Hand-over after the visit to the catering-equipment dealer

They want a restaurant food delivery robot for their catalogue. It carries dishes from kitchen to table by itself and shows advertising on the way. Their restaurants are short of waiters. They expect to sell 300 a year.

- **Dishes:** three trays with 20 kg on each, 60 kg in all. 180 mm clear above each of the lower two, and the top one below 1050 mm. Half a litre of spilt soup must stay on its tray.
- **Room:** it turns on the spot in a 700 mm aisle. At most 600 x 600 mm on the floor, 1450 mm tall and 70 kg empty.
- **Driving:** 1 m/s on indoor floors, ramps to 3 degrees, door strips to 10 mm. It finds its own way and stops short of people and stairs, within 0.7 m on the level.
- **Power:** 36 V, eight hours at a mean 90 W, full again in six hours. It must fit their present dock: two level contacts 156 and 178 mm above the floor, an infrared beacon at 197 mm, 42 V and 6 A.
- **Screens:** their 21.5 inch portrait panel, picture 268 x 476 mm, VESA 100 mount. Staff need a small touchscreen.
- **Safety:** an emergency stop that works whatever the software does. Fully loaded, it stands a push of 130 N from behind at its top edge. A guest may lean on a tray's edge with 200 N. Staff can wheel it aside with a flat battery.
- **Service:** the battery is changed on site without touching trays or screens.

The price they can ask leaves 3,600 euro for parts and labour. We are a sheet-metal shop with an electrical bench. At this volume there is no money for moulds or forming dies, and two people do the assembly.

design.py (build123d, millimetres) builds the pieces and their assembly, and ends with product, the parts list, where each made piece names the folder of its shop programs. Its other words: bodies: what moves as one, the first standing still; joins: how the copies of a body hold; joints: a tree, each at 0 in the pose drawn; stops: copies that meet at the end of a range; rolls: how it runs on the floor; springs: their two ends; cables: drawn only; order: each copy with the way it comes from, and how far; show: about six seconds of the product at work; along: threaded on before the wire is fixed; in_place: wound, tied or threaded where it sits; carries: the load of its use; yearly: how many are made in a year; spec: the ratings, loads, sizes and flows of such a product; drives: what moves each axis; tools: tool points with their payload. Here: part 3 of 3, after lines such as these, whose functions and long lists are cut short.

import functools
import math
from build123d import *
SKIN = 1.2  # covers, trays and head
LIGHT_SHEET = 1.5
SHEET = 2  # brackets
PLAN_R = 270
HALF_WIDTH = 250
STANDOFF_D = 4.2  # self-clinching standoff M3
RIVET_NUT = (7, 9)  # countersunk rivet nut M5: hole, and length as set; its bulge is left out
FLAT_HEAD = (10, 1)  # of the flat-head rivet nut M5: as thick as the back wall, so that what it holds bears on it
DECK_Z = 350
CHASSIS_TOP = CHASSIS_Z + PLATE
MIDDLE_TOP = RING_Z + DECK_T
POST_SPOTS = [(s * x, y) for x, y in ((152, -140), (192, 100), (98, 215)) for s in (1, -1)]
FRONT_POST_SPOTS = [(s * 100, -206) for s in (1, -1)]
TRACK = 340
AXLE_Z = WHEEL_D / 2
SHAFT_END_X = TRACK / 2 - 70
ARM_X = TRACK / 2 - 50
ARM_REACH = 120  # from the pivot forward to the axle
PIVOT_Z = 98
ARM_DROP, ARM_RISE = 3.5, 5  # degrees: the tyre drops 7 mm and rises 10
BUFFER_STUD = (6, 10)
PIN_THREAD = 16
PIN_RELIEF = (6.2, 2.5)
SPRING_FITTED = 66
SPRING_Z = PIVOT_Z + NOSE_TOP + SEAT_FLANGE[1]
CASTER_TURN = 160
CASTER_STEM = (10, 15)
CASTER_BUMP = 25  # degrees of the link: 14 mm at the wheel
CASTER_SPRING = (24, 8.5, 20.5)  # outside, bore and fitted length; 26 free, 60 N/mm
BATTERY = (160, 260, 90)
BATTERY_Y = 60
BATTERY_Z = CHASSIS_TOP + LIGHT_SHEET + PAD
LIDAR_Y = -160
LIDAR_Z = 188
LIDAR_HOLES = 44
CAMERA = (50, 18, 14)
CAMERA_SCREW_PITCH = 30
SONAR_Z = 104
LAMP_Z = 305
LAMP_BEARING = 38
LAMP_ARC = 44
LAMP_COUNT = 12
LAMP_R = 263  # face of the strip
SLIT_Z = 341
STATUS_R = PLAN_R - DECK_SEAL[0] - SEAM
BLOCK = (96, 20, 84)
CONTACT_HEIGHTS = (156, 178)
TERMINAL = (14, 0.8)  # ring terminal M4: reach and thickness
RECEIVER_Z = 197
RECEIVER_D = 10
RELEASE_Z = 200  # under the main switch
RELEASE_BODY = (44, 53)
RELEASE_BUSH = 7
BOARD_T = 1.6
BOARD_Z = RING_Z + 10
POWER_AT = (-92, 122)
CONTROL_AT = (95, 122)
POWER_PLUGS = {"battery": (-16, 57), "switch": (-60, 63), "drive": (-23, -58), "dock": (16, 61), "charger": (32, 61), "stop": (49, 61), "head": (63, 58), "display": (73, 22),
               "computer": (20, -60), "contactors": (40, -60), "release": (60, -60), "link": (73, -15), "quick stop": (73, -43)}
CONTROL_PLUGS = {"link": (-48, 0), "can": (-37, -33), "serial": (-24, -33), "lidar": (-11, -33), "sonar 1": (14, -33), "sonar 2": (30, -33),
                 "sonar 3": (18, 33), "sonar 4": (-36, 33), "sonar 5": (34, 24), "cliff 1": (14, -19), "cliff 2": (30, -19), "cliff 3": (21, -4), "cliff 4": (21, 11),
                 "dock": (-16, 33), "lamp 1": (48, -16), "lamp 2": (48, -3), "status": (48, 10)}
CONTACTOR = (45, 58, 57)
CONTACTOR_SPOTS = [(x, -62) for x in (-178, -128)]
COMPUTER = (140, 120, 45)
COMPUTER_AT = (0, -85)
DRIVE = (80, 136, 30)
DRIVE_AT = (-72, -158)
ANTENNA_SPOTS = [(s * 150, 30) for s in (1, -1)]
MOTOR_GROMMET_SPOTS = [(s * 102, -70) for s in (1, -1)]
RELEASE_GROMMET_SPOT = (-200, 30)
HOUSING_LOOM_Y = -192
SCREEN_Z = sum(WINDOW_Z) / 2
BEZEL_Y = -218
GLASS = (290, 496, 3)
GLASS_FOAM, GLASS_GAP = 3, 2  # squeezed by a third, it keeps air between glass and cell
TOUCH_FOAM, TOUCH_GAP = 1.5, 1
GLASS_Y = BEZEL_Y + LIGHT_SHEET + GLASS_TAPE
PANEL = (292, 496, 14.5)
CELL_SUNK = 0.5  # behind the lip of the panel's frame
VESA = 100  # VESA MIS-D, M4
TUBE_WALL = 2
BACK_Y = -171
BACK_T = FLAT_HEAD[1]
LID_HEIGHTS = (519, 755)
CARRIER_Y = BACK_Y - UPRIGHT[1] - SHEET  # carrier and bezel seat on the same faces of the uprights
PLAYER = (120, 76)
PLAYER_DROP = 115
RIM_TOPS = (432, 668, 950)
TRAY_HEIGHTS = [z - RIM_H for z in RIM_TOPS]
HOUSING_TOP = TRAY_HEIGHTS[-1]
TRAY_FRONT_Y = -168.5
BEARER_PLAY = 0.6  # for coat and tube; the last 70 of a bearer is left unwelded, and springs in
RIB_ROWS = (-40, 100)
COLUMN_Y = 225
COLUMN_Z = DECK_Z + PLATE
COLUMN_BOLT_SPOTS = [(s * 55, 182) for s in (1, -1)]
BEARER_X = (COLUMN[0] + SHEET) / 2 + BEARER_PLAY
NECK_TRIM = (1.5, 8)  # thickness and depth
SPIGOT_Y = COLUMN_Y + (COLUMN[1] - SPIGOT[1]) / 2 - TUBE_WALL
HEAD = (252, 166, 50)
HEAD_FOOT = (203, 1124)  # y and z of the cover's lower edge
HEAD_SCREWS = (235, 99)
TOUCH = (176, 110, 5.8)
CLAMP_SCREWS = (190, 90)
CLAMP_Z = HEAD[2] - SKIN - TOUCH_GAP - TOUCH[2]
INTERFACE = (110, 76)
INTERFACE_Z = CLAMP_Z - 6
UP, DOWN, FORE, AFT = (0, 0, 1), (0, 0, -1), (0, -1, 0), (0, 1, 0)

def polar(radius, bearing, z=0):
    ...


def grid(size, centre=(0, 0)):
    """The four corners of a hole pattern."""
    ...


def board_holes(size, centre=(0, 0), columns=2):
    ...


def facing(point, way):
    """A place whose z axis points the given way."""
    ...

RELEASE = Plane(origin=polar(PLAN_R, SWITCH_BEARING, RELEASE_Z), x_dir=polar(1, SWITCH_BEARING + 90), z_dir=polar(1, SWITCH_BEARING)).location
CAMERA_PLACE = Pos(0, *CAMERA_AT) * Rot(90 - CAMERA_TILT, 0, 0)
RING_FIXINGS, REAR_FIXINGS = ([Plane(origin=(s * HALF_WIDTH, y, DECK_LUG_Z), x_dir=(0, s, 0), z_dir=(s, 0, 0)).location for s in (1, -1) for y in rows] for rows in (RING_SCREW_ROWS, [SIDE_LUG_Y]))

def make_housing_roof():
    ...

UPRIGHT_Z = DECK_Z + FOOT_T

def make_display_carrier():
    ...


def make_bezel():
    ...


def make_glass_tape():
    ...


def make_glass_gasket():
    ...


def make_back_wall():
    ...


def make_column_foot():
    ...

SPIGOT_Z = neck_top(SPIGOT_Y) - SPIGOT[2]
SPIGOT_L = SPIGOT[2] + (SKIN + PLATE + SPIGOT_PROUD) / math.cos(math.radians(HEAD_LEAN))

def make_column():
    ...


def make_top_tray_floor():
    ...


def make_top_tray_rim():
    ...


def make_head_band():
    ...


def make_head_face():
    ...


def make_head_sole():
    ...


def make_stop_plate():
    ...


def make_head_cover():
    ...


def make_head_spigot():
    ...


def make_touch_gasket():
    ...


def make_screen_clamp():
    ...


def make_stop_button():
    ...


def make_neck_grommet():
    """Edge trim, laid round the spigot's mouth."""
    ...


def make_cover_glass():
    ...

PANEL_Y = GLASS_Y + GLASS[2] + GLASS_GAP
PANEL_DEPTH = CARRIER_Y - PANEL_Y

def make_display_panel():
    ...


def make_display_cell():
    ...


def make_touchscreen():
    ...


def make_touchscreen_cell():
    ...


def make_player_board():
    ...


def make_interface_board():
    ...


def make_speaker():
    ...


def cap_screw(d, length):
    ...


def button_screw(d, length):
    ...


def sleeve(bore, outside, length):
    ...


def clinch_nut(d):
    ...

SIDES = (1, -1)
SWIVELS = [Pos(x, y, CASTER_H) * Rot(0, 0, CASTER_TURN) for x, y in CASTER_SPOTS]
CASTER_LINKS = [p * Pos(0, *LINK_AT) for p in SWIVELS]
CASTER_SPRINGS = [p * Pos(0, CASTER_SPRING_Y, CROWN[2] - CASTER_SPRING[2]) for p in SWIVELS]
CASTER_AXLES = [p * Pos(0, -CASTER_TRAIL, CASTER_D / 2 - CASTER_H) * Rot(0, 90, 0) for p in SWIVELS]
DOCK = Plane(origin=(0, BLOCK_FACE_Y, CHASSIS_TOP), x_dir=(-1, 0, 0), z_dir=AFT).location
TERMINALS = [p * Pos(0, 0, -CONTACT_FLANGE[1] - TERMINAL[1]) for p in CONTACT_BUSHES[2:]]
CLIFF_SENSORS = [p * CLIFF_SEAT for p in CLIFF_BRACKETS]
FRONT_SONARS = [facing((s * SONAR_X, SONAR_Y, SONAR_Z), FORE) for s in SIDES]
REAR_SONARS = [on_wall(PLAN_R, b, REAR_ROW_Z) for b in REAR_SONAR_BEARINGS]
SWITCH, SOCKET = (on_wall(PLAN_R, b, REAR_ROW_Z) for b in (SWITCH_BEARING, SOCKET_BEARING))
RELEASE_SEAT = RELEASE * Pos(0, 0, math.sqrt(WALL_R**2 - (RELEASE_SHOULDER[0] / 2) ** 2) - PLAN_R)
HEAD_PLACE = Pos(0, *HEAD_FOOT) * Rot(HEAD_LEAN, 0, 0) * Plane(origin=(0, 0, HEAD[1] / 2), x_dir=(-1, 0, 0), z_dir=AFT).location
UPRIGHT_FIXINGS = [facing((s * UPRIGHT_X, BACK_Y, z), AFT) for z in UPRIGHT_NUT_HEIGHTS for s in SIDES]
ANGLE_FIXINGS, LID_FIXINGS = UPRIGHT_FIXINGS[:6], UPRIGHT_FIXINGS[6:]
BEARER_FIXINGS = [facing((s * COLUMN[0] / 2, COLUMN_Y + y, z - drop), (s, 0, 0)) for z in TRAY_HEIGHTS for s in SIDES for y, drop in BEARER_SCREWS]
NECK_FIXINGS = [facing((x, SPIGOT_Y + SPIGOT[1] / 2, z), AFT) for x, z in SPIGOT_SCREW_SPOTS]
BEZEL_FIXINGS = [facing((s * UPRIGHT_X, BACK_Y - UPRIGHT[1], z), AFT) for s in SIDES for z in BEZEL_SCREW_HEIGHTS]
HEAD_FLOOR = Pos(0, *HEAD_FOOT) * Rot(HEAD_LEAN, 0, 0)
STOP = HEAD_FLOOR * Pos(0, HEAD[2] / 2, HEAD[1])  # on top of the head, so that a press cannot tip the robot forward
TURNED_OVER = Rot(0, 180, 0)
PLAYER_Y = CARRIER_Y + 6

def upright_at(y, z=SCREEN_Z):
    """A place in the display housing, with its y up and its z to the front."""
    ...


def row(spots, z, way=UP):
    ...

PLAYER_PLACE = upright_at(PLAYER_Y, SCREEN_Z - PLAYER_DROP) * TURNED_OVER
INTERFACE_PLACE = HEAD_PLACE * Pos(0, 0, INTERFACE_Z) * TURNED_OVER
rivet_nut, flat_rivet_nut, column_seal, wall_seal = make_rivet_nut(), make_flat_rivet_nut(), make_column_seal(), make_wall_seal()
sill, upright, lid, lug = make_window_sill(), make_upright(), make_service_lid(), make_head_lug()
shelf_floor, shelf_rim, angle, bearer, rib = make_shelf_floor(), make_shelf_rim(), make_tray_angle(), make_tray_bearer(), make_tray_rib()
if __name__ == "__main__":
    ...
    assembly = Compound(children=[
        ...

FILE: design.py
        Pos(0, 0, HOUSING_TOP - SHEET) * make_housing_roof(),  # Housing roof-1
        upright_at(CARRIER_Y + SHEET) * make_display_carrier(),  # Display carrier-1
        *[p * cap_screw(6, 12) for p in row(POST_SPOTS[:2] + FRONT_POST_SPOTS, UPRIGHT_Z) + row(POST_SPOTS[4:] + COLUMN_BOLT_SPOTS, COLUMN_Z)],  # Foot screw
        Pos(0, BEZEL_Y, SCREEN_Z) * make_bezel(),  # Bezel-1
        upright_at(GLASS_Y) * make_glass_tape(),  # Glass tape-1
        upright_at(GLASS_Y) * make_cover_glass(),  # Cover glass-1
        upright_at(GLASS_Y + GLASS[2] + GLASS_FOAM) * make_glass_gasket(),  # Glass gasket-1
        upright_at(PANEL_Y) * make_display_panel(),  # Display panel-1
        upright_at(PANEL_Y + CELL_SUNK) * make_display_cell(),  # Display cell-1
        *[p * Pos(0, 0, -LIGHT_SHEET) * TURNED_OVER * clinch_nut(4) for p in BEZEL_FIXINGS],  # Bezel nut
        *[p * Pos(0, 0, TUBE_WALL) * button_screw(4, 6) for p in BEZEL_FIXINGS],  # Bezel screw
        *[facing((x, CARRIER_Y + SHEET, z), AFT) * button_screw(4, 8) for x, z in grid((VESA, VESA), (0, SCREEN_Z))],  # Panel screw
        *[PLAYER_PLACE * Pos(x, y, CARRIER_Y - PLAYER_Y) * sleeve(3, STANDOFF_D, PLAYER_Y - CARRIER_Y) for x, y in board_holes(PLAYER)],  # Player standoff
        PLAYER_PLACE * make_player_board(),  # Player board-1
        *[p * Pos(x, y, BOARD_T) * button_screw(3, 6) for p, size in ((PLAYER_PLACE, PLAYER), (INTERFACE_PLACE, INTERFACE)) for x, y in board_holes(size)],  # Module screw
        upright_at(BACK_Y + BACK_T, UPRIGHT_Z) * make_back_wall(),  # Back wall-1
        *[upright_at(BACK_Y + 2 * BACK_T, z) * lid for z in LID_HEIGHTS],  # Service lid
        *[p * Pos(0, 0, 2 * BACK_T) * button_screw(5, 12) for p in LID_FIXINGS],  # Lid screw
        Pos(0, COLUMN_Y, DECK_Z) * make_column_foot(),  # Column foot-1
        Pos(0, COLUMN_Y, COLUMN_Z) * make_column(),  # Column-1
        *[Pos(0, 0, z) * shelf_floor for z in TRAY_HEIGHTS[:2]],  # Shelf floor
        *[Pos(0, 0, z) * shelf_rim for z in TRAY_HEIGHTS[:2]],  # Shelf rim

        Pos(0, 0, HOUSING_TOP) * make_top_tray_floor(),  # Top tray floor-1
        Pos(0, 0, HOUSING_TOP) * make_top_tray_rim(),  # Top tray rim-1
        *[Pos(0, BACK_Y + BACK_T, z) * angle for z in TRAY_HEIGHTS],  # Tray angle
        *[Plane.YZ.location * Pos(0, z, s * BEARER_X) * bearer for z in TRAY_HEIGHTS for s in SIDES],  # Tray bearer
        *[upright_at(y, z) * rib for z in TRAY_HEIGHTS for y in RIB_ROWS],  # Tray rib
        *[Pos(0, 0, z) * column_seal for z in TRAY_HEIGHTS],  # Column seal
        *[Pos(0, TRAY_FRONT_Y, z) * wall_seal for z in RIM_TOPS[:2]],  # Wall seal
        *[p * TURNED_OVER * flat_rivet_nut for p in UPRIGHT_FIXINGS],  # Flat rivet nut
        *[p * TURNED_OVER * rivet_nut for p in BEARER_FIXINGS + NECK_FIXINGS],  # Rivet nut
        *[p * Pos(0, 0, BACK_T + SHEET) * button_screw(5, 12) for p in ANGLE_FIXINGS],  # Angle screw
        *[p * Pos(0, 0, BEARER_PLAY + SHEET) * button_screw(5, 10) for p in BEARER_FIXINGS],  # Bearer screw
        STOP * Pos(0, 0, -SKIN - SHEET) * make_stop_plate(),  # Stop plate-1
        STOP * make_stop_button(),  # Emergency stop button-1
        Pos(0, SPIGOT_Y, SPIGOT_Z) * make_head_spigot(),  # Head spigot-1
        *[p * Pos(0, 0, TUBE_WALL) * button_screw(5, 10) for p in NECK_FIXINGS],  # Neck screw
        HEAD_PLACE * make_head_band(),  # Head band-1
        HEAD_PLACE * Pos(0, 0, HEAD[2] - SKIN) * make_head_face(),  # Head face-1
        HEAD_FLOOR * Pos(0, 0, SKIN) * make_head_sole(),  # Head sole-1
        Pos(0, SPIGOT_Y, SPIGOT_Z + SPIGOT_L) * make_neck_grommet(),  # Neck grommet-1
        *[HEAD_PLACE * Rot(0, 0, turn) * Pos(HEAD_SCREWS[0] / 2, 0, SKIN) * lug for turn in (0, 180)],  # Head lug
        *[HEAD_PLACE * Pos(x, y, HEAD[2]) * TURNED_OVER * sleeve(3, STANDOFF_D, HEAD[2] - CLAMP_Z) for x, y in grid(CLAMP_SCREWS)],  # Face standoff
        HEAD_PLACE * Pos(0, 0, HEAD[2] - SKIN - TOUCH_FOAM) * make_touch_gasket(),  # Touch gasket-1
        HEAD_PLACE * Pos(0, 0, CLAMP_Z + TOUCH[2]) * make_touchscreen(),  # Touchscreen-1
        HEAD_PLACE * Pos(0, 0, CLAMP_Z + TOUCH[2]) * make_touchscreen_cell(),  # Touchscreen cell-1
        HEAD_PLACE * Pos(0, 0, CLAMP_Z - LIGHT_SHEET) * make_screen_clamp(),  # Screen clamp-1
        *[HEAD_PLACE * Pos(x, y, CLAMP_Z - LIGHT_SHEET) * TURNED_OVER * button_screw(3, 6) for x, y in grid(CLAMP_SCREWS)],  # Clamp screw
        *[INTERFACE_PLACE * Pos(x, y, INTERFACE_Z - CLAMP_Z) * sleeve(3, STANDOFF_D, CLAMP_Z - INTERFACE_Z) for x, y in board_holes(INTERFACE)],  # Interface standoff
        INTERFACE_PLACE * make_interface_board(),  # Interface board-1
        HEAD_PLACE * Pos(0, 0, SKIN) * make_speaker(),  # Speaker-1
        HEAD_PLACE * make_head_cover(),  # Head cover-1
        *[HEAD_PLACE * Pos(x, y, 0) * TURNED_OVER * button_screw(3, 6) for x, y in grid(HEAD_SCREWS)],  # Head screw
    ])


def made(name, material, finish, **more):
    return {name: {"folder": name.lower().replace(" ", "_"), "material": material, "finish": finish, **more}}


def bought(name, kind, finish, grams, **more):
    return {name: {"bought": kind, "finish": finish, "grams": grams, **more}}


def standard(kind, *names, **more):
    return {name: {"bought": kind, **more} for name in names}


def thread(male, d, pitch, start, end, at=(0, 0)):
    return {"male": male, "d": d, "pitch": pitch, "from": [*at, start], "to": [*at, end]}


def copies(name, first, last=None):
    return [f"{name}-{k}" for k in (range(first, last + 1) if last else range(1, first + 1))]


def pair(name, k):
    return copies(name, 2 * k - 1, 2 * k)


def caster(k):
    return [f"Caster {part}-{k}" for part in ("stem", "fork", "link", "spring", "wheel")]


def put(names, way, travel):
    return {"put": [names] if isinstance(names, str) else names, "from": list(way), "travel": travel}


def group(name, *steps):
    return {"group": name, "steps": [{"put": [steps[0]] if isinstance(steps[0], str) else steps[0]}, *steps[1:]]}


def way_of(place, sign=1):
    return [round(sign * v, 6) for v in Plane(place).z_dir]


def spot(place, x=0, y=0, z=0):
    return [round(v, 2) for v in (place * Pos(x, y, z)).position]


def lead(d, *corners, colour="black"):
    """A cable that runs straight from corner to corner, and rounds each at a little over three diameters."""
    points = [Vector(*c) for c in corners]
    ways = [(b - a).normalized() for a, b in zip(points, points[1:])]
    through = [(points[0], ways[0])]
    for corner, a, b in zip(points[1:], ways, ways[1:]):
        cut = 3.3 * d * math.tan(math.radians(a.get_angle(b)) / 2)
        through += [(corner - a * cut, a), (corner + b * cut, b)]
    through.append((points[-1], ways[-1]))
    return {"d": d, "finish": f"{colour} rubber", "through": [["chassis", [round(v, 2) for v in p], [round(v, 3) for v in w]] for p, w in through]}


def motor_lead(hand, s, *corners):
    """It leaves the hollow axle, and runs forward in a bight that follows the swing arm; the bush in the chassis grips it."""
    x, y = MOTOR_GROMMET_SPOTS[0]
    cable = lead(6, (s * SHAFT_END_X, 0, AXLE_Z), (s * (SHAFT_END_X - 36), 0, AXLE_Z), *riser(s * x, y, AXLE_Z, MOTOR_RUN_Z), *corners)
    for point in cable["through"][:3]:
        point[0] = f"{hand} arm"
    return cable


def riser(x, y, *heights):
    return [(x, y, z) for z in heights]


def plug(at, place, height, z):
    """The corner above a board's plug, and the plug's mouth."""
    return riser(at[0] + place[0], at[1] + place[1], z, BOARD_Z + BOARD_T + height)


def power(name, z, dx=0):
    x, y = POWER_PLUGS[name]
    return plug(POWER_AT, (x + dx, y), 7 if name in ("switch", "stop", "release", "link", "quick stop") else 10, z)


def control(name, z):
    return plug(CONTROL_AT, CONTROL_PLUGS[name], 7, z)


def drive(column, line, z, dy=0):
    return riser(DRIVE_AT[0] + column * (DRIVE[0] / 2 - 8), DRIVE_AT[1] + line * 36 + dy, z, CHASSIS_TOP + DRIVE[2] + 6)


def pole(k, side, dx, height, out):
    """A terminal in the front (-1) or rear (1) of a contactor, and the corner before it. The coil's lie in its narrow top."""
    x, y = CONTACTOR_SPOTS[k - 1]
    reach = CONTACTOR[1] / 2 - (13 if height > CONTACTOR[2] - 15 else 0)
    return [(x + dx, y + side * (reach + dy), MIDDLE_TOP + height) for dy in (0, out)]


def computer(socket, out):
    """The mouth of one of the computer's six sockets, and the corner behind it."""
    return [(22 * (socket - 3.5), COMPUTER_AT[1] + COMPUTER[1] / 2 + 3 + dy, MIDDLE_TOP + 22) for dy in (0, out)]


def tail(place, length, out):
    """The rear end of a unit in a panel hole, and the corner behind it."""
    return [spot(place, z=-length), spot(place, z=-length - out)]


def release_loop(level, x, y, top):
    """From the back of the release switch, in a service loop, up through its grommet."""
    z = RELEASE_Z + level
    return [*tail(RELEASE_SEAT * Pos(0, level), RELEASE_BODY[1], 22), (-100, 150, z), (-100, 70, z), *riser(RELEASE_GROMMET_SPOT[0] + x, RELEASE_GROMMET_SPOT[1] + y, z, top)]


def in_head(*points):
    return [spot(HEAD_PLACE, *p) for p in points]


def up_the_column(x, z):
    """From the upper bay to a socket of the interface board."""
    edge, level = -INTERFACE[1] / 2, INTERFACE_Z - BOARD_T - 6.5
    socket = math.copysign(10, -x)
    return [(x, COLUMN_Y, z), *in_head((-x, -HEAD[1] / 2 + 12, level), (socket, edge - 14, level), (socket, edge, level))]


def up_the_housing(x, z):
    """From the upper bay to a socket of the player board."""
    return [*riser(x, HOUSING_LOOM_Y, z, 400), *riser(x, PLAYER_SOCKET_Y, 450, PLAYER_SOCKET_Z)]


def lamp_tail(s):
    end = s * (LAMP_BEARING + LAMP_ARC / 2)
    return [polar(LAMP_R + 1.5, end, LAMP_Z), polar(LAMP_R + 2, end + s * 4.5, LAMP_Z)]


PLAYER_SOCKET_Y, PLAYER_SOCKET_Z = PLAYER_Y + BOARD_T + 6.5, SCREEN_Z - PLAYER_DROP - PLAYER[1] / 2
MOTOR_RUN_Z, LOOM_RUN_Z, UPPER_RUN_Z = 196, 209, 218  # the leads run fore and aft over the spring towers
BATTERY_SOCKET = (-50, BATTERY_Y + BATTERY[1] / 2 + 8, BATTERY_Z + BATTERY[2] - 25)
WHITE, BLACK, GREY, ZINC = "#ecebe6 paint", "black paint", "dark grey paint", "zinc steel"
DC01, S235, ALUMINIUM, FREE_CUTTING = "steel DC01", "mild steel S235", "aluminium 6061-T6", "free-cutting steel 11SMnPb30"
HUB_MOTOR = "6.5 inch brushless hub servo motor, direct drive, 36 V 200 W, 5 N m, with Hall sensors, 1024 line encoder and solid tyre"
CASTER = "sprung swivel caster 63 mm, stem M10 x 15, double ball race, polyurethane wheel, cellular polyurethane spring of 60 N/mm with 330 N of preload and 14 mm of travel, 50 kg"
LED_STRIP = "LED strip 5050 blue, 60 a metre, 12 V 1.5 W"
MONITOR = "21.5 inch open-frame LCD panel, 1920 x 1080, 12 V 18 W"
TOUCHSCREEN = "7 inch capacitive touchscreen, 1024 x 600, 5 V 2 W"
HANDS = (("left", 1, 1), ("right", 2, -1))
CORNERS = ("front left", "front right", "rear left", "rear right")
TO_SCREEN, TO_COVER = way_of(HEAD_PLACE), way_of(HEAD_PLACE, -1)
TRAYS = (("Shelf floor-1", "Shelf rim-1"), ("Shelf floor-2", "Shelf rim-2"), ("Top tray floor-1", "Top tray rim-1"))
TRAY_LOAD = 20

product = {
    "name": "Restaurant food delivery robot",
    "yearly": 300,
    "pieces": {
        **made("Chassis plate", S235, GREY),
        **made("Caster spacer", ALUMINIUM, "black anodised aluminium"),
        **made("Clevis", S235, ZINC),
        **made("Swing arm", ALUMINIUM, "aluminium"),
        **made("Axle cap", S235, ZINC),
        **made("Pivot pin", "steel C45", ZINC, threads=[thread(True, 8, 1.25, -PIN_RELIEF[1], -PIN_THREAD)]),
        **made("Spring seat", ALUMINIUM, "aluminium"),
        **made("Suspension spring", "spring steel", "blackened steel"),
        **made("Spring tower", S235, ZINC),
        **made("Lower post", FREE_CUTTING, ZINC),
        **made("Upper post", FREE_CUTTING, ZINC),
        **made("Battery cradle", DC01, GREY),
        **made("Battery pad", "foam", "black foam"),
        **made("Battery strap", DC01, GREY),
        **made("Strap pad", "foam", "black foam"),
        **made("Battery stop", S235, ZINC),
        **made("Lidar bracket", DC01, BLACK),
        **made("Camera window", "acrylic", "#0a0a18 plastic"),
        **made("Camera bracket", DC01, BLACK),
        **made("Sonar bracket", DC01, BLACK),
        **made("Cliff bracket", DC01, BLACK),
        **made("Contact block", "acetal (POM)", "black plastic"),
        **made("Dock contact", "copper", "nickel"),
        **made("Contact bush", "brass C360", "nickel"),
        **made("Front skirt", DC01, WHITE),
        **made("Skirt bead", S235, WHITE),
        **made("Slot floor", DC01, WHITE),
        **made("Cover lug", S235, WHITE),
        **made("Ring", DC01, WHITE),
        **made("Rear cover", DC01, WHITE),
        **made("Middle deck", DC01, WHITE),
        **made("Top deck", DC01, WHITE),
        **made("Light carrier", DC01, WHITE),
        **made("Light foot", S235, WHITE),
        **made("Light lens", "acrylic", "clear blue"),
        **made("Slit lens", "acrylic", "clear"),
        **made("Power board", "FR4", "green plastic"),
        **made("Base controller", "FR4", "green plastic"),
        **made("Front shell", DC01, WHITE),
        **made("Window sill", DC01, WHITE),
        **made("Housing foot", S235, WHITE),
        **made("Housing roof", DC01, WHITE),
        **made("Upright", S235, WHITE),
        **made("Display carrier", DC01, WHITE),
        **made("Bezel", DC01, BLACK),
        **made("Glass tape", "foam", "black foam"),
        **made("Glass gasket", "foam", "black foam"),
        **made("Back wall", DC01, WHITE),
        **made("Service lid", DC01, WHITE),
        **made("Column foot", S235, WHITE),
        **made("Column", S235, WHITE),
        **made("Stop plate", DC01, WHITE),
        **made("Shelf floor", DC01, WHITE),
        **made("Shelf rim", DC01, WHITE),
        **made("Top tray floor", DC01, WHITE),
        **made("Top tray rim", DC01, WHITE),
        **made("Tray angle", DC01, WHITE),
        **made("Tray bearer", S235, WHITE),
        **made("Tray rib", S235, WHITE),
        **made("Head band", DC01, WHITE),
        **made("Head face", DC01, WHITE),
        **made("Head sole", S235, WHITE),
        **made("Head lug", S235, WHITE),
        **made("Head cover", DC01, WHITE),
        **made("Head spigot", S235, WHITE),
        **made("Touch gasket", "foam", "black foam"),
        **made("Screen clamp", DC01, ZINC),
        **bought("Hub motor stator", HUB_MOTOR, "steel", 1400, material="steel"),
        **bought("Hub motor rotor", HUB_MOTOR, GREY, 1150, material="aluminium"),
        **bought("Hub motor tyre", HUB_MOTOR, "black rubber", 360, material="rubber"),
        **bought("Hub motor bearing", HUB_MOTOR, "steel", 40, material="steel"),
        **bought("Caster stem", CASTER, "blackened steel", 100, material="steel", threads=[thread(True, CASTER_STEM[0], 1.5, 0, CASTER_STEM[1])]),
        **bought("Caster fork", CASTER, "blackened steel", 130, material="steel"),
        **bought("Caster link", CASTER, "blackened steel", 110, material="steel"),
        **bought("Caster spring", CASTER, "black rubber", 6, material="TPU"),
        **bought("Caster wheel", CASTER, "black rubber", 110, material="TPU"),
        **bought("Pivot bush", "flanged wrapped bronze bush ISO 3547, 12 x 14 x 12, self-lubricating", "bronze", 5, material="bronze"),
        **bought("Clevis dowel", "slotted spring pin ISO 8752 5 x 10", "blackened steel", 1, material="steel"),
        **bought("Rivet nut", "countersunk knurled rivet nut M5, steel", ZINC, 1.5, material="steel", threads=[thread(False, 5, 0.8, 0, RIVET_NUT[1])]),
        **bought("Flat rivet nut", "flat-head knurled rivet nut M5, steel", ZINC, 2, material="steel", threads=[thread(False, 5, 0.8, -FLAT_HEAD[1], RIVET_NUT[1])]),
        **bought("Rubber buffer", "rubber buffer 20 x 10 with stud M6 x 10", "black rubber", 9, material="rubber", threads=[thread(True, BUFFER_STUD[0], 1, 0, -BUFFER_STUD[1])]),
        **bought("Chassis grommet", "rubber grommet for a 32 mm hole in 4 mm plate", "black rubber", 4, material="rubber"),
        **bought("Lead bush", "split strain-relief bush for a 32 mm hole and a 6 mm cable", "black rubber", 8, material="rubber"),
        **bought("Deck grommet", "rubber grommet for a 32 mm hole in 1.5 mm sheet", "black rubber", 3, material="rubber"),
        **bought("Loom grommet", "oval rubber grommet 50 x 22 with a 10 mm collar, for 1.5 mm sheet", "black rubber", 8, material="rubber"),
        **bought("Deck seal", "self-adhesive EPDM sponge strip 4 x 1.5", "#ecebe6 plastic", 2, material="foam"),
        **bought("Column seal", "bead of food-grade silicone sealant", "#ecebe6 plastic", 3, material="silicone"),
        **bought("Wall seal", "bead of food-grade silicone sealant", "#ecebe6 plastic", 3, material="silicone"),
        **bought("Neck grommet", "self-adhesive rubber edge trim, L section 9.5 x 3.5", "black rubber", 4, material="rubber"),
        **bought("Ring terminal", "crimp ring terminal M4, 1.5 mm2", "nickel", 1, material="copper"),
        **bought("Battery", "lithium-ion battery pack 36 V 25 Ah, 10S, with BMS protection and thermistor", "#2060b0 plastic", 5000),
        **bought("Servo drive", "two-channel servo drive 24 to 48 V, 2 x 15 A, CAN, with quick-stop input and brake chopper", "black anodised aluminium", 400, material="aluminium"),
        **bought("Contactor", "contactor with 2 NO and 2 NC poles, 16 A at 60 V DC, and a mirror contact; coil 12 V 1.8 W", "#d8d8d4 plastic", 200),
        **bought("Navigation computer", "fanless computer with Wi-Fi and 4G, 12 V 15 W", "aluminium", 750, material="aluminium"),
        **bought("Lidar", "lidar 270 degrees, 25 m, 905 nm, 12 V 2 W", "black plastic", 160, threads=[thread(False, 3, 0.5, 0, 6, p) for p in grid((LIDAR_HOLES, LIDAR_HOLES))]),
        **bought("Ultrasonic sensor", "ultrasonic sensor M18, 40 kHz, 5 V 0.1 W", "black plastic", 15, threads=[thread(True, 18, 1, 0, -24)]),
        **bought("Depth camera", "time-of-flight depth camera, 0.2 to 2.5 m, USB, 5 V 2 W", "black plastic", 25,
                 threads=[thread(False, 3, 0.5, -CAMERA[2], 6 - CAMERA[2], (s * CAMERA_SCREW_PITCH / 2, 0)) for s in SIDES]),
        **bought("Cliff sensor", "time-of-flight laser distance sensor M18, 50 to 1000 mm, 10 ms, NPN, 12 V 0.3 W", "black plastic", 15, threads=[thread(True, 18, 1, 0, -24)]),
        **bought("Antenna", "puck antenna, Wi-Fi and 4G, M18 stud", "black plastic", 35, threads=[thread(True, 18, 1, 0, -12)]),
        **bought("Sensor nut", "panel nut M18 x 1", "nickel", 6, material="brass", threads=[thread(False, 18, 1, 0, 4)]),
        **bought("Main switch", "latching main switch 22 mm, 48 V 1 A", "stainless steel", 40, threads=[thread(True, 22, 1, 0, -28)]),
        **bought("Release switch", "cam switch 22 mm, keyed, two positions, 5 poles, 48 V 16 A", "black plastic", 110, threads=[thread(True, 22, 1, 0, RELEASE_BUSH)]),
        **bought("Charge socket", "keyed charging socket 22 mm, with a pilot pin, 42 V 10 A", "black plastic", 20, threads=[thread(True, 22, 1, 0, -20)]),
        **bought("Emergency stop button", "emergency stop button 22 mm, latching, two NC contacts, short keyed body with a plug", "#d01818 plastic", 35, threads=[thread(True, 22, 1, 0, -24)]),
        **bought("Panel nut", "panel nut M22 x 1", "nickel", 8, material="brass", threads=[thread(False, 22, 1, 0, 4)]),
        **bought("Dock receiver", "infrared dock receiver M10, 38 kHz, 5 V", "#401010 plastic", 5, threads=[thread(True, RECEIVER_D, 1.5, 0, -BLOCK[1] - 2)]),
        **bought("LED strip", LED_STRIP, "#1a6cff plastic", 4),
        **bought("LED", LED_STRIP, "#9ff0ff plastic", 0.1),
        **bought("Status light", "LED light bar, blue, 12 V 0.5 W", "#7f8cff plastic", 3),
        **bought("Cover glass", "toughened glass 290 x 496 x 3", "clear", 1080, material="glass"),
        **bought("Display panel", MONITOR, "zinc steel", 1900, threads=[thread(False, 4, 0.7, -PANEL_DEPTH, 9 - PANEL_DEPTH, p) for p in grid((VESA, VESA))]),
        **bought("Display cell", MONITOR, "#c4eef8 plastic", 400),
        **bought("Player board", "display player board, LVDS and Ethernet, 12 V 4 W", "green plastic", 60),
        **bought("Touchscreen", TOUCHSCREEN, "black plastic", 170),
        **bought("Touchscreen cell", TOUCHSCREEN, "#7fc4ea plastic", 30),
        **bought("Interface board", "Android interface board with audio amplifier, 12 V 6 W", "green plastic", 70),
        **bought("Speaker", "loudspeaker 66 mm, 4 ohm 3 W", "steel", 65),
        # Every screw and stem without a lock nut is set with medium thread lock, except in the acetal block and beside acrylic
        **standard("ISO4762 M6x20", "Axle screw"),
        **standard("ISO4762 M6x16", "Post screw", "Caster screw"),
        **standard("ISO4762 M6x12", "Foot screw"),
        **standard("ISO4762 M5x20", "Seat screw"),
        **standard("ISO7380 M6x16", "Clevis screw"),
        **standard("ISO7380 M6x12", "Deck screw"),
        **standard("ISO7380 M5x16", "Block screw"),
        **standard("ISO7380 M5x12", "Angle screw", "Lid screw"),
        **standard("ISO7380 M5x10", "Bearer screw", "Neck screw"),
        **standard("ISO7380 M4x8", "Tower screw", "Drive screw", "Skirt screw", "Panel screw", "Battery screw", "Contactor screw", "Light screw"),
        **standard("ISO7380 M4x6", "Strap screw", "Bracket screw", "Cliff screw", "Cover screw", "Computer screw", "Bezel screw"),
        **standard("ISO7380 M3x6", "Lidar screw", "Camera screw", "Board screw", "Module screw", "Clamp screw", "Head screw"),
        **standard("ISO10642 M4x35", "Contact screw"),
        **standard("ISO10511 M4", "Contact nut"),
        **standard("ISO7040 M5", "Seat nut"),
        **standard("ISO7040 M6", "Suspension nut"),
        **standard("ISO7040 M8", "Pivot nut"),
        **standard("ROD M6x25", "Post stud"),
        **standard("STUD M6x12", "Deck stud"),
        **standard("CLINCH M4", "Deck nut", "Bezel nut"),
        **standard("CLINCH M6", "Clinch nut"),
        **standard("STANDOFF M3x10", "Board standoff"),
        **standard("STANDOFF M3x8", "Face standoff", finish=WHITE),
        **standard("STANDOFF M3x6", "Interface standoff", "Player standoff"),
    },
    "bodies": {
        "chassis": ["Chassis plate-1"],
        **{f"{hand} arm": [f"{name}-{k}" for name in ("Swing arm", "Axle cap", "Hub motor stator", "Spring seat", "Seat screw")] + [f"Caster stem-{k + 2}"]
           + [c for name in ("Pivot bush", "Axle screw", "Hub motor bearing") for c in pair(name, k)] for hand, k, _ in HANDS},
        **{f"{hand} wheel": [f"Hub motor rotor-{k}", f"Hub motor tyre-{k}"] for hand, k, _ in HANDS},
        **{f"{corner} fork": [f"Caster fork-{k}", f"Caster spring-{k}"] for k, corner in enumerate(CORNERS, 1)},
        **{f"{corner} link": [f"Caster link-{k}"] for k, corner in enumerate(CORNERS, 1)},
        **{f"{corner} caster wheel": [f"Caster wheel-{k}"] for k, corner in enumerate(CORNERS, 1)},
    },
    "joins": [
        # TIG stitch welds, on the hidden side where there is one, and dressed before the powder coat. A tray's rim is welded to its floor without a break, to hold a spill.
        *[["Front skirt-1", c, "weld"] for c in ("Skirt bead-1", *copies("Cover lug", 4))],
        *[["Rear cover-1", c, "weld"] for c in copies("Cover lug", 5, 8)],
        *[["Middle deck-1", c, "weld"] for c in copies("Cover lug", 9, 14)],
        ["Slot floor-1", "Middle deck-1", "weld"],
        *[["Front shell-1", c, "weld"] for c in ("Housing foot-1", "Housing roof-1", *copies("Window sill", 2))],
        *[[u, c, "weld"] for u in copies("Upright", 2) for c in ("Housing foot-1", "Housing roof-1", "Display carrier-1", "Back wall-1")],
        ["Column-1", "Column foot-1", "weld"],
        ["Battery cradle-1", "Chassis plate-1", "weld"],
        *[[f"Light carrier-{k}", f"Light foot-{k}", "weld"] for k in (1, 2)],
        *[[floor, c, "weld"] for k, (floor, rim) in enumerate(TRAYS, 1) for c in (rim, f"Tray angle-{k}", *pair("Tray bearer", k), *pair("Tray rib", k))],
        *[[b, c, "weld"] for k in (1, 2, 3) for b in pair("Tray bearer", k) for c in (f"Tray angle-{k}", *pair("Tray rib", k))],
        *[["Head band-1", c, "weld"] for c in ("Head face-1", "Head sole-1", "Stop plate-1", *copies("Head lug", 2))],
        ["Head sole-1", "Head face-1", "weld"],
        ["Stop plate-1", "Head face-1", "weld"],
        ["Head sole-1", "Head spigot-1", "weld"],  # from above, before the face goes on: no bead lies where the head seats on the column
        *[[c, f"Swing arm-{(k + 1) // 2}", "press"] for k, c in enumerate(copies("Pivot bush", 4), 1)],
        *[[c, plate, "press"] for k in (1, 2) for c in pair("Clevis dowel", k) for plate in ("Chassis plate-1", f"Clevis-{k}")],
        *[[c, sheet, "press"] for name, n, sheet in (("Board standoff", 12, "Middle deck-1"), ("Deck nut", 16, "Middle deck-1"), ("Deck stud", 2, "Middle deck-1"), ("Clinch nut", 2, "Top deck-1"),
                                                     ("Bezel nut", 4, "Bezel-1"), ("Player standoff", 4, "Display carrier-1"),
                                                     ("Face standoff", 4, "Head face-1"), ("Interface standoff", 4, "Screen clamp-1")) for c in copies(name, n)],
        *[[c, tube, "crimp"] for c, tube in zip(copies("Flat rivet nut", 14) + copies("Rivet nut", 16), copies("Upright", 2) * 7 + ["Column-1"] * 12 + ["Head spigot-1"] * 4)],
        *[[c, sheet, "snap"] for name, n, sheet in (("Chassis grommet", 1, "Chassis plate-1"), ("Lead bush", 2, "Chassis plate-1"), ("Deck grommet", 5, "Middle deck-1"),
                                                    ("Loom grommet", 2, "Top deck-1")) for c in copies(name, n)],
        # Acrylic foam tape or the piece's own adhesive back
        *[join for k in (1, 2) for join in ([f"LED strip-{k}", f"Light carrier-{k}", "glue"], [f"Light lens-{k}", "Ring-1", "glue"])],
        *[[a, b, "glue"] for a, b in (("Battery pad-1", "Battery cradle-1"), ("Strap pad-1", "Battery strap-1"), ("Camera window-1", "Lidar bracket-1"), ("Slit lens-1", "Ring-1"),
                                      ("Status light-1", "Top deck-1"), ("Deck seal-1", "Top deck-1"), ("Glass tape-1", "Bezel-1"), ("Cover glass-1", "Glass tape-1"), ("Glass gasket-1", "Cover glass-1"),
                                      ("Touch gasket-1", "Head face-1"), ("Touchscreen-1", "Touch gasket-1"), ("Speaker-1", "Head cover-1"), ("Neck grommet-1", "Head spigot-1"))],
        # Silicone, gunned in once a tray is screwed fast
        *[[f"Column seal-{k}", c, "glue"] for k, (floor, _) in enumerate(TRAYS, 1) for c in (floor, "Column-1")],
        *[[f"Wall seal-{k}", c, "glue"] for k in (1, 2) for c in (f"Shelf rim-{k}", "Back wall-1")],
        *[[c, f"LED strip-{k // LAMP_COUNT + 1}", "solder"] for k, c in enumerate(copies("LED", 2 * LAMP_COUNT))],
    ],
    "joints": [
        # An arm rocks where its wheel or its caster rolls through a hollow or over a threshold
        *[{"name": f"{hand} suspension", "type": "hinge", "on": "chassis", "moves": f"{hand} arm", "at": [s * ARM_X, ARM_REACH, PIVOT_Z], "axis": [1, 0, 0], "range": [-ARM_RISE, ARM_DROP]} for hand, _, s in HANDS],
        *[{"name": f"{hand} wheel", "type": "hinge", "on": f"{hand} arm", "moves": f"{hand} wheel", "at": [s * TRACK / 2, 0, AXLE_Z], "axis": [1, 0, 0]} for hand, _, s in HANDS],
        *[{"name": f"{corner} swivel", "type": "hinge", "on": on, "moves": f"{corner} fork", "at": spot(p), "axis": [0, 0, 1]} for corner, p, on in zip(CORNERS, SWIVELS, ("chassis", "chassis", "left arm", "right arm"))],
        *[{"name": f"{corner} link", "type": "hinge", "on": f"{corner} fork", "moves": f"{corner} link", "at": spot(p), "axis": way_of(axle, -1), "range": [0, CASTER_BUMP]}
          for corner, p, axle in zip(CORNERS, CASTER_LINKS, CASTER_AXLES)],
        *[{"name": f"{corner} caster wheel", "type": "hinge", "on": f"{corner} link", "moves": f"{corner} caster wheel", "at": spot(p), "axis": way_of(p)} for corner, p in zip(CORNERS, CASTER_AXLES)],
    ],
    "stops": [
        *[{"joint": f"{hand} suspension", "at": at, "between": [f"Swing arm-{k}", stop]} for hand, k, _ in HANDS for at, stop in zip((ARM_DROP, -ARM_RISE), pair("Rubber buffer", k))],
        *[{"joint": f"{corner} link", "at": at, "between": [f"Caster link-{k}", f"Caster fork-{k}"]} for k, corner in enumerate(CORNERS, 1) for at in (0, CASTER_BUMP)],
    ],
    "springs": [
        *[{"copy": f"Suspension spring-{k}", "from": [f"{hand} arm", [s * ARM_X, 0, SPRING_Z]], "to": ["chassis", [s * ARM_X, 0, SPRING_Z + SPRING_FITTED]]} for hand, k, s in HANDS],
        *[{"copy": f"Caster spring-{k}", "from": [f"{corner} link", spot(p)], "to": [f"{corner} fork", spot(p, z=CASTER_SPRING[2])]} for k, (corner, p) in enumerate(zip(CORNERS, CASTER_SPRINGS), 1)],
    ],
    # 700 degrees a second on a 165 mm tyre is 1.0 m/s. Backward, on slopes and over mapped thresholds it runs at 0.4 m/s.
    "drives": [{"joint": f"{hand} wheel", "by": [f"Hub motor stator-{k}", f"Hub motor rotor-{k}"], "rated": 5, "peak": 12, "speed": 700, "brake": False} for hand, k, _ in HANDS],
    "rolls": {"along": list(FORE), "wheels": [*[[f"{hand} wheel", f"Hub motor tyre-{k}"] for hand, k, _ in HANDS], *[[f"{corner} caster wheel", f"Caster wheel-{k}"] for k, corner in enumerate(CORNERS, 1)]]},
    "tools": [{"on": floor, "at": [0, 20, z + SKIN], "payload_kg": TRAY_LOAD} for (floor, _), z in zip(TRAYS, TRAY_HEIGHTS)],
    "carries": [{"on": [floor], "newtons": round(TRAY_LOAD * 9.81)} for floor, _ in TRAYS],
    # Rails: battery, 36 V (42 V full), 25 Ah, through a 20 A fuse and three soft-start transistors (0.7 A of inrush); the main switch, by the switch lead, carries only their gate current;
    #   drive, 36 V, 11 A (15 A for seconds), from it through the make poles of both contactors in series;
    #   12 V for navigation, 2.4 A from a 5 A converter behind a 3 A fuse, in branches fused at 2.5 A (computer), 1.5 A (base controller) and 1 A (stop circuit);
    #   12 V for the screens, 2.8 A from a second such converter and fuse, in branches fused at 3 A (display) and 2 A (head);
    #   5 V, 1 A, and 3.3 V, 0.2 A, on the base controller; charge, 42 V, 6 A, through diodes and a 10 A fuse. The fuses on the battery's side are rated 58 V.
    # Hub motors with their Hall sensors and encoders: the two channels of the servo drive, 15 A each, by the motor leads. They have no friction brakes: the drive holds them,
    #   and whenever the contactors are out, the break poles of each short one motor's three phases by its brake lead, so that the robot only creeps on a slope.
    # Release switch: four of its poles lie in those shorts, by the release leads. Turned to free, it opens them, and the robot is wheeled away with or without power.
    # Servo drive: the drive rail by the drive leads, and commands from the base controller by CAN. Before the contactors close, the controller has the power board
    #   charge the drive's capacitors through a 50 ohm PTC resistor, and gives up after a second.
    # Run line: it passes the charger interlock (the charger's plug bridges the socket's pilot pin to minus), the release switch's fifth pole and, by the stop lead, one contact of the stop button.
    #   When any of them opens, the drive's quick-stop input brakes on a ramp of 1 s whatever the controller does (that takes a friction of 0.25), and a timer on the power board drops both contactors after 1.25 s.
    #   The button's other contact tells the base controller, which also reads the pilot pin and the mirror contacts, and does not start if a pole has welded.
    # Five sonars and the dock receiver: 5 V plugs and inputs of the base controller; four cliff sensors: 12 V plugs and inputs. Light strips and status light: its low-side switches, 12 V.
    # Lidar: 12 V from the base controller, Ethernet to the computer. Depth camera: USB to the computer. Antennas: coaxial leads to the computer, which talks to the base controller by RS-232.
    # Player and interface boards: 12 V from the power board, Ethernet from the computer; they feed the panel, and the touchscreen and speaker. There is no fan.
    # The steel body is bonded to ground at one plated mounting hole of the power board. No mains comes aboard.
    # The leads of the rear cover's units lie in service loops, and are plugged in at the unit while the cover is drawn back. The stop button's is plugged in before the head is closed.
    # Each lead ends in a keyed plug, a ferrule or a ring terminal, and the leads are tied into looms; loose plug halves and ties are left out
    "cables": [
        lead(7, BATTERY_SOCKET, *riser(-50, 222, BATTERY_SOCKET[2], 333), *power("battery", 333), colour="red"),
        lead(3, *tail(SWITCH, 28, 26), (-160, 60, 245), (-80, 60, 238), (-80, 170, 238), *riser(-57, 231, 238, 322), (-85, 198, 322), *power("switch", 322), colour="red"),
        lead(7, *power("drive", 322)[::-1], (-174, 55, 322), *pole(1, 1, 4, 32, 45)[::-1], colour="red"),
        lead(7, *pole(1, -1, 0, 32, 26), *pole(2, -1, 0, 32, 26)[::-1], colour="red"),
        lead(7, *pole(2, 1, 7, 32, 20), *riser(-110, 40, 305.5, LOOM_RUN_Z), (-113, -130, LOOM_RUN_Z), *drive(-1, 0, LOOM_RUN_Z), colour="red"),
        lead(5, *pole(1, 1, -6, 20, 20), *riser(-116.5, 26, 293.5, UPPER_RUN_Z), (-116.5, -86, UPPER_RUN_Z), *drive(-1, 1, UPPER_RUN_Z, -7), colour="orange"),
        lead(5, *pole(2, 1, -4, 20, 16), *riser(-108, 23, 293.5, UPPER_RUN_Z), (-102, -80, UPPER_RUN_Z), *drive(1, 1, UPPER_RUN_Z, -7), colour="orange"),
        lead(5, *release_loop(-8, -5, -5, 305.5), *pole(1, 1, -6, 32, 25)[::-1], colour="orange"),
        lead(5, *release_loop(0, -3, 5, 322), (-160, -2, 322), *pole(2, 1, -6, 32, 20)[::-1], colour="orange"),
        lead(3, *release_loop(8, 6, 1, 298), (-150, 46, 298), (-60, 46, 298), *power("release", 304), colour="yellow"),
        lead(5, *power("contactors", 338)[::-1], (-128, 20, 338), *pole(2, 1, 0, 50, 25)[::-1], colour="grey"),
        lead(3, *pole(2, -1, 0, 50, 12), *pole(1, -1, 0, 50, 12)[::-1], colour="grey"),
        lead(3, *power("quick stop", 320)[::-1], (-90, 79, 320), *riser(-101, 34, 320, 202), (-92, -150, 202), *drive(-1, -1, 202), colour="yellow"),
        motor_lead("left", 1, (75, -108, MOTOR_RUN_Z), *drive(1, 1, MOTOR_RUN_Z, 7)),
        motor_lead("right", -1, *drive(-1, 1, MOTOR_RUN_Z, 7)),
        lead(4, *control("can", 306)[::-1], *riser(100, 30, 306, LOOM_RUN_Z), (96, -78, LOOM_RUN_Z), (-54, -92, LOOM_RUN_Z), (-54, -140, LOOM_RUN_Z), *drive(1, 0, LOOM_RUN_Z, -7), colour="green"),
        lead(5, *tail(SOCKET, 20, 26), (165, 60, 245), (85, 60, 238), (85, 170, 238), *riser(47, 236, 238, 311), *power("charger", 311)),
        *[lead(3, *(spot(p, TERMINAL[0] + out, 0, -1.2) for out in (0, 8)), (-12, y, z), *riser(-39.5, y, z, top), (-39.5, 205, top), *power("dock", top, dx), colour=colour)
          for p, z, y, top, dx, colour in zip(TERMINALS, CONTACT_HEIGHTS, (223, 228), (304, 308), (2.5, -2.5), ("red", "black"))],
        lead(3, *tail(DOCK * Pos(0, RECEIVER_Z - CHASSIS_TOP, 0), BLOCK[1] + 2, 12), *riser(57, 235, RECEIVER_Z, 318), *control("dock", 318)),
        lead(3, *tail(FRONT_SONARS[0], 24, 30), *riser(58, -140, SONAR_Z, LOOM_RUN_Z), (104.5, -80, LOOM_RUN_Z), *riser(104.5, 39, LOOM_RUN_Z, 310), *control("sonar 1", 310)),
        lead(3, *tail(FRONT_SONARS[1], 24, 45), *riser(68, -136, SONAR_Z, LOOM_RUN_Z), (109, -82, LOOM_RUN_Z), *riser(109, 42, LOOM_RUN_Z, 304), *control("sonar 2", 304)),
        lead(3, *tail(CLIFF_SENSORS[0], 24, 12), (26, -156, 325), (136, -60, 325), (136, 60, 325), *control("cliff 1", 316)),
        lead(3, *tail(CLIFF_SENSORS[1], 24, 12), (-26, -156, 337), (132, -56, 337), (122, 70, 337), *control("cliff 2", 330)),
        lead(3, *tail(CLIFF_SENSORS[2], 24, 12), (147, 92, 229), *riser(109, 33, 229, 316), (116, 60, 313), *control("cliff 3", 313)),
        lead(3, *tail(CLIFF_SENSORS[3], 24, 12), (-147, 92, 229), (80, 14, 229), *riser(104.5, 26, 229, 321), *control("cliff 4", 321)),
        lead(3, *tail(REAR_SONARS[0], 24, 14), (116, 50, 256), (70, 50, 256), *riser(57, 224, 256, 306), *control("sonar 3", 306)),
        lead(3, *tail(REAR_SONARS[1], 24, 14), (-116, 70, 258), (30, 70, 258), *riser(46, 221, 258, 302), *control("sonar 4", 302)),
        lead(3, *tail(REAR_SONARS[2], 24, 160), (36, 86, 245), *riser(40, 228, 245, 313), *control("sonar 5", 313)),
        lead(3, *riser(0, LIDAR_Y - 4, LIDAR_Z, 160), *riser(119.5, -160, 160, LOOM_RUN_Z), *riser(119.5, 35, LOOM_RUN_Z, 324), *control("lidar", 324)),
        lead(5, *riser(0, LIDAR_Y + 4, LIDAR_Z, 168), *riser(114, -150, 168, LOOM_RUN_Z), *riser(114, 34, LOOM_RUN_Z, 328), (75, 14, 328), *computer(6, 20)[::-1], colour="blue"),
        lead(4, *[spot(CAMERA_PLACE, CAMERA[0] / 2 + out, 0, -CAMERA[2] / 2) for out in (0, 25)], (114, -180, UPPER_RUN_Z), *riser(114, 24, UPPER_RUN_Z, 298), (92, 8, 294), (60, 30, 286), *computer(4, 30)[::-1]),
        lead(6, *power("link", 314)[::-1], *control("link", 314), colour="grey"),
        lead(4, *power("computer", 314)[::-1], *computer(1, 30)[::-1]),
        lead(4, *control("serial", 314)[::-1], (50, 60, 314), *computer(5, 30)[::-1], colour="grey"),
        *[lead(3, *riser(x, y, DECK_Z - 12, 322), (0.58 * x, 0, 314), (0.58 * x, -45, 305), (math.copysign(COMPUTER[0] / 2, x), -45, 305)) for x, y in ANTENNA_SPOTS],
        lead(2.5, *lamp_tail(1), (215, -40, LAMP_Z), (165, 80, LAMP_Z), *control("lamp 1", LAMP_Z)),
        lead(2.5, *lamp_tail(-1), (-215, -40, LAMP_Z), (-190, 55, 344), (150, 55, 344), (168, 110, 320), *control("lamp 2", 312)),
        lead(2.5, (0, 5 - STATUS_R, SLIT_Z), (0, -240, SLIT_Z), (60, -225, SLIT_Z), (60, -150, 332), (128, -100, 332), (128, 110, 332), *control("status", 320)),

        lead(4, *power("display", 326)[::-1], *up_the_housing(10, 326)),
        lead(5, *computer(2, 20), (-33, -2, 332), *up_the_housing(-10, 332), colour="blue"),
        lead(4, *riser(30, PLAYER_SOCKET_Y, PLAYER_SOCKET_Z, 455), (30, PANEL_Y + PANEL[2], 455), colour="grey"),
        lead(4, *power("head", 328)[::-1], *up_the_column(-17, 328)),
        lead(5, *computer(3, 30), (17, 60, 328), *up_the_column(17, 328), colour="blue"),
        lead(4, *power("stop", 320)[::-1], *riser(0, COLUMN_Y + 1, 320, 700), *riser(27, 213, 800, 960), (27, 223, 1050),
             *in_head((-27, -58, 30), (-85, -58, 30), (-85, 67, 25), (-11, 67, 25)), colour="yellow"),
        lead(3, *in_head((30, -38, 28), (30, -50, 28), (72, -50, 28), (72, -20, 28), (72, -20, CLAMP_Z)), colour="grey"),
        lead(2, *in_head((-30, -38, 28), (-30, -48, 28), (-46, -48, 16), (-46, 0, 16), (-16, 0, 16)), colour="red"),
    ],
    "order": [
        # Running gear
        {"put": ["Chassis plate-1"]},
        put("Battery cradle-1", UP, 20),
        put(["Chassis grommet-1", *copies("Lead bush", 2)], UP, 20),
        put(copies("Lower post", 6), UP, 20),
        put(copies("Post screw", 6), DOWN, 20),
        put(copies("Caster spacer", 2), DOWN, 40),
        put(copies("Caster screw", 6), UP, 30),
        *[put(caster(k), DOWN, 60) for k in (1, 2)],
        put(copies("Clevis", 2), DOWN, 50),
        put(copies("Clevis dowel", 4), UP, 20),
        put(copies("Clevis screw", 4), DOWN, 50),
        put(copies("Suspension nut", 4), UP, 20),
        put(copies("Rubber buffer", 4), DOWN, 20),
        *[group(f"{hand} tower", f"Spring tower-{k}", put(f"Spring seat-{k + 2}", DOWN, 70), put(f"Seat screw-{k + 2}", DOWN, 70), put(f"Seat nut-{k}", UP, 20)) for hand, k, _ in HANDS],
        *[step for hand, k, s in HANDS for step in (
            group(f"{hand} swing arm", f"Swing arm-{k}", put(f"Pivot bush-{2 * k - 1}", (1, 0, 0), 20), put(f"Pivot bush-{2 * k}", (-1, 0, 0), 20), put(f"Spring seat-{k}", UP, 20), put(f"Seat screw-{k}", UP, 30),
                  put(caster(k + 2), DOWN, 60)),
            put(f"@{hand} swing arm", DOWN, 60),
            put(f"Pivot pin-{k}", (s, 0, 0), 62),
            put(f"Pivot nut-{k}", (-s, 0, 0), 20),
            put([f"Hub motor {part}-{k}" for part in ("stator", "rotor", "tyre")] + pair("Hub motor bearing", k), DOWN, 120),
            put(f"Axle cap-{k}", DOWN, 20),
            put(pair("Axle screw", k), DOWN, 30),
            put(f"Suspension spring-{k}", UP, 40),
            put(f"@{hand} tower", UP, 60),  # pressed down by hand, 40 N with the arm on its rear buffer
        )],
        put(copies("Tower screw", 8), UP, 20),
        # Lower bay
        put("Battery pad-1", UP, 80),
        put("Battery-1", UP, 80),
        group("strap", "Battery strap-1", put("Strap pad-1", DOWN, 100)),
        put("@strap", UP, 110),
        put(copies("Strap screw", 2), UP, 20),
        put("Battery stop-1", AFT, 40),
        put(copies("Battery screw", 2), DOWN, 20),
        put("Servo drive-1", UP, 110),
        put(copies("Drive screw", 4), UP, 40),
        group("camera", "Camera bracket-1", put("Depth camera-1", way_of(CAMERA_PLACE), 20), put(copies("Camera screw", 2), way_of(CAMERA_PLACE, -1), 20)),
        put("@camera", UP, 30),
        put(copies("Bracket screw", 3, 4), UP, 20),
        group("lidar", "Lidar bracket-1", put("Camera window-1", UP, 20), put("Lidar-1", UP, 50), put(copies("Lidar screw", 4), DOWN, 20)),
        put("@lidar", UP, 110),
        put(copies("Bracket screw", 2), UP, 20),
        group("sensor bar", "Sonar bracket-1", put(copies("Ultrasonic sensor", 2), FORE, 40), put(copies("Sensor nut", 2), AFT, 30)),
        put("@sensor bar", DOWN, 40),
        put(copies("Bracket screw", 5, 6), DOWN, 20),
        *[group(f"{corner} cliff sensor", f"Cliff bracket-{k}", put(f"Cliff sensor-{k}", way_of(p), 40), put(f"Sensor nut-{k + 2}", way_of(p, -1), 30))
          for k, (corner, p) in enumerate(zip(CORNERS, CLIFF_SENSORS), 1)],
        *[put(f"@{corner} cliff sensor", UP, 60) for corner in CORNERS[2:]],
        put(copies("Cliff screw", 5, 8), UP, 20),
        group("dock contacts", "Contact block-1", put(copies("Contact bush", 4), FORE, 30), put(copies("Dock contact", 2), AFT, 20), put(copies("Contact screw", 4), AFT, 40),
              put(copies("Ring terminal", 2), FORE, 20), put(copies("Contact nut", 4), FORE, 20), put("Dock receiver-1", AFT, 30)),
        put("@dock contacts", AFT, 60),
        put(copies("Block screw", 2), DOWN, 20),
        # Upper bay
        put(copies("Post stud", 6), UP, 20),
        # Standoffs, studs and nuts are pressed into the flat deck, and are masked when the weldment is coated
        group("middle deck", "Middle deck-1", put(copies("Board standoff", 12) + copies("Deck nut", 16) + copies("Deck stud", 2), DOWN, 20), put("Slot floor-1", DOWN, 20),
              put(copies("Cover lug", 9, 14), UP, 20), put(copies("Deck grommet", 5), UP, 20)),
        put("@middle deck", UP, 100),
        put(copies("Upper post", 8), UP, 20),
        *[step for hand, k, s in HANDS for step in (
            group(f"{hand} light", f"Light foot-{k}", put(f"Light carrier-{k}", UP, 20), put([f"LED strip-{k}", *copies("LED", LAMP_COUNT * (k - 1) + 1, LAMP_COUNT * k)], polar(1, s * LAMP_BEARING), 30)),
            put(f"@{hand} light", UP, 90),
            put(pair("Light screw", k), UP, 20),
        )],
        put(["Power board-1", "Base controller-1", "Navigation computer-1", *copies("Contactor", 2)], UP, 90),
        *[put(f"@{corner} cliff sensor", UP, 60) for corner in CORNERS[:2]],
        put(copies("Board screw", 12) + copies("Computer screw", 4) + copies("Contactor screw", 4) + copies("Cliff screw", 4), UP, 20),
        group("top deck", "Top deck-1", put(copies("Clinch nut", 2), DOWN, 20), put(copies("Loom grommet", 2), UP, 20), put(copies("Antenna", 2), UP, 20), put(copies("Sensor nut", 7, 8), DOWN, 20),
              put(["Deck seal-1", "Status light-1"], DOWN, 20)),
        put("@top deck", UP, 30),
        put(copies("Deck screw", 2), UP, 20),
        # Display housing
        group("housing", "Front shell-1", put(copies("Window sill", 2), AFT, 110), put("Housing foot-1", DOWN, 20), put(copies("Upright", 2), AFT, 70), put("Housing roof-1", UP, 20),
              put("Display carrier-1", FORE, 100), put("Back wall-1", AFT, 20), put(copies("Player standoff", 4), FORE, 100), put(copies("Flat rivet nut", 14), AFT, 20)),
        put("@housing", UP, 30),
        group("column", "Column foot-1", put("Column-1", UP, 20), *[put([f"Rivet nut-{k}" for k, p in enumerate(BEARER_FIXINGS, 1) if p.position.X * s > 0], (s, 0, 0), 90) for s in SIDES]),
        put("@column", UP, 30),
        put(copies("Foot screw", 3, 4), UP, HOUSING_TOP - DECK_Z + 20),
        put(copies("Foot screw", 2) + copies("Foot screw", 5, 8), UP, 20),
        group("display", "Bezel-1", {"put": copies("Bezel nut", 4), "path": [[0, -8, 0], [0, 0, 520]]},
              *[{"put": [c], "path": [[0, 8, 0], [0, 0, 520]]} for c in ("Glass tape-1", "Cover glass-1", "Glass gasket-1")],
              {"put": ["Display panel-1", "Display cell-1"], "path": [[0, 1, 0], [0, 0, 520]]}),
        put("@display", FORE, 100),
        put(copies("Bezel screw", 4) + copies("Panel screw", 4), AFT, 30),
        put("Player board-1", AFT, 30),
        put(copies("Module screw", 4), AFT, 20),
        # Trays, threaded over the column from the lowest up
        *[step for k, ((floor, rim), z) in enumerate(zip(TRAYS, TRAY_HEIGHTS), 1) for step in (
            group(f"tray {k}", floor, put(rim, UP, 20), put([f"Tray angle-{k}", *pair("Tray rib", k)], DOWN, 40), put(pair("Tray bearer", k), DOWN, 50)),
            put(f"@tray {k}", UP, HEAD_FOOT[1] + 60 - z),
            put(pair("Angle screw", k), AFT, 20),
            put(copies("Bearer screw", 4 * k - 3, 4 * k - 2), (1, 0, 0), 20),
            put(copies("Bearer screw", 4 * k - 1, 4 * k), (-1, 0, 0), 20),
        )],
        *[{"put": [c], "in_place": "poured"} for c in copies("Column seal", 3) + copies("Wall seal", 2)],
        *[{"put": [c], "path": [[0, 30, 0], [0, 0, lift], [450, 0, 0]]} for c, lift in zip(copies("Service lid", 2), (4, 15))],
        put(copies("Lid screw", 8), AFT, 20),
        # Head
        group("head cover", "Head cover-1", put("Speaker-1", TO_SCREEN, 20)),
        group("clamp", "Screen clamp-1", put(copies("Interface standoff", 4), TO_SCREEN, 20), put("Interface board-1", TO_COVER, 20), put(copies("Module screw", 5, 8), TO_COVER, 20)),
        group("head", "Head band-1", put(["Head sole-1", "Stop plate-1"], TO_COVER, 60), put("Head spigot-1", DOWN, 30), put("Head face-1", TO_SCREEN, 20), put(copies("Head lug", 2), TO_COVER, 20),
              put(copies("Rivet nut", 13, 16), AFT, 20), {"put": ["Neck grommet-1"], "path": [[0, 0, NECK_TRIM[1] + 1], [60 * v for v in TO_COVER]]}, put(copies("Face standoff", 4), TO_SCREEN, 20),
              put("Emergency stop button-1", way_of(STOP), 40), put("Panel nut-3", way_of(STOP, -1), 40),
              put("Touch gasket-1", TO_COVER, 60), put(["Touchscreen-1", "Touchscreen cell-1"], TO_COVER, 60), put("@clamp", TO_COVER, 60), put(copies("Clamp screw", 4), TO_COVER, 20)),
        put("@head", UP, 90),
        put(copies("Neck screw", 4), AFT, 20),
        put("@head cover", TO_COVER, 40),
        put(copies("Head screw", 4), TO_COVER, 20),
        # The three covers of the base come off by themselves: the skirt for drive, camera and lidar, the ring for computer, contactors and lights, the rear cover for battery and boards.
        # The battery slides out to the rear, under its slackened strap, once its stop and the contact block are unscrewed.
        group("skirt", "Front skirt-1", put(copies("Cover lug", 4), DOWN, 20), put("Skirt bead-1", UP, 20)),
        put("@skirt", FORE, 290),
        group("ring", "Ring-1", *[put(f"Light lens-{k}", polar(-1, s * LAMP_BEARING), 30) for _, k, s in HANDS], put("Slit lens-1", AFT, 20)),
        put("@ring", FORE, 290),
        group("rear cover", "Rear cover-1", put(copies("Cover lug", 5, 8), DOWN, 20),
              *[step for unit, fixing, place in (("Main switch-1", "Panel nut-1", SWITCH), ("Charge socket-1", "Panel nut-2", SOCKET), *zip(copies("Ultrasonic sensor", 3, 5), copies("Sensor nut", 9, 11), REAR_SONARS))
                for step in (put(unit, way_of(place), 40), put(fixing, way_of(place, -1), 40))],
              put("Release switch-1", way_of(RELEASE, -1), 30), put("Panel nut-4", way_of(RELEASE), 30)),
        put("@rear cover", AFT, 290),
        put(copies("Skirt screw", 8), DOWN, 20),
        *[put(c, way_of(p), 20) for c, p in zip(copies("Cover screw", 6), RING_FIXINGS + REAR_FIXINGS)],
    ],
    "show": [
        {"light": True, "seconds": 0.4},
        {"move": {"roll": 150, **{f"{corner} swivel": 180 - CASTER_TURN for corner in CORNERS}}, "seconds": 1.2},
        {"move": {"roll": 750}, "seconds": 1.4, "steady": True},
        {"move": {"roll": 900}, "seconds": 0.8},
        {"move": {"roll": 750, **{f"{corner} swivel": -CASTER_TURN for corner in CORNERS}}, "seconds": 1},
        {"move": {"roll": 300}, "seconds": 1.8},
    ],
    "spec": {"size": [2 * HALF_WIDTH, 2 * PLAN_R, 1315], "grams": 57000, "volts": 36, "watts": 90, "run_hours": 8,
             # A hand that leans on a tray's rim, and the push at the head that begins to tip the loaded robot
             "loads": [{"on": "Top tray rim-1", "newtons": 200, "way": list(DOWN), "at": [HALF_WIDTH, 20, RIM_TOPS[-1]]},
                       {"on": "Head band-1", "newtons": 130, "way": list(FORE), "at": spot(HEAD_PLACE, 0, HEAD[1] / 2, HEAD[2] / 2)}]},
}
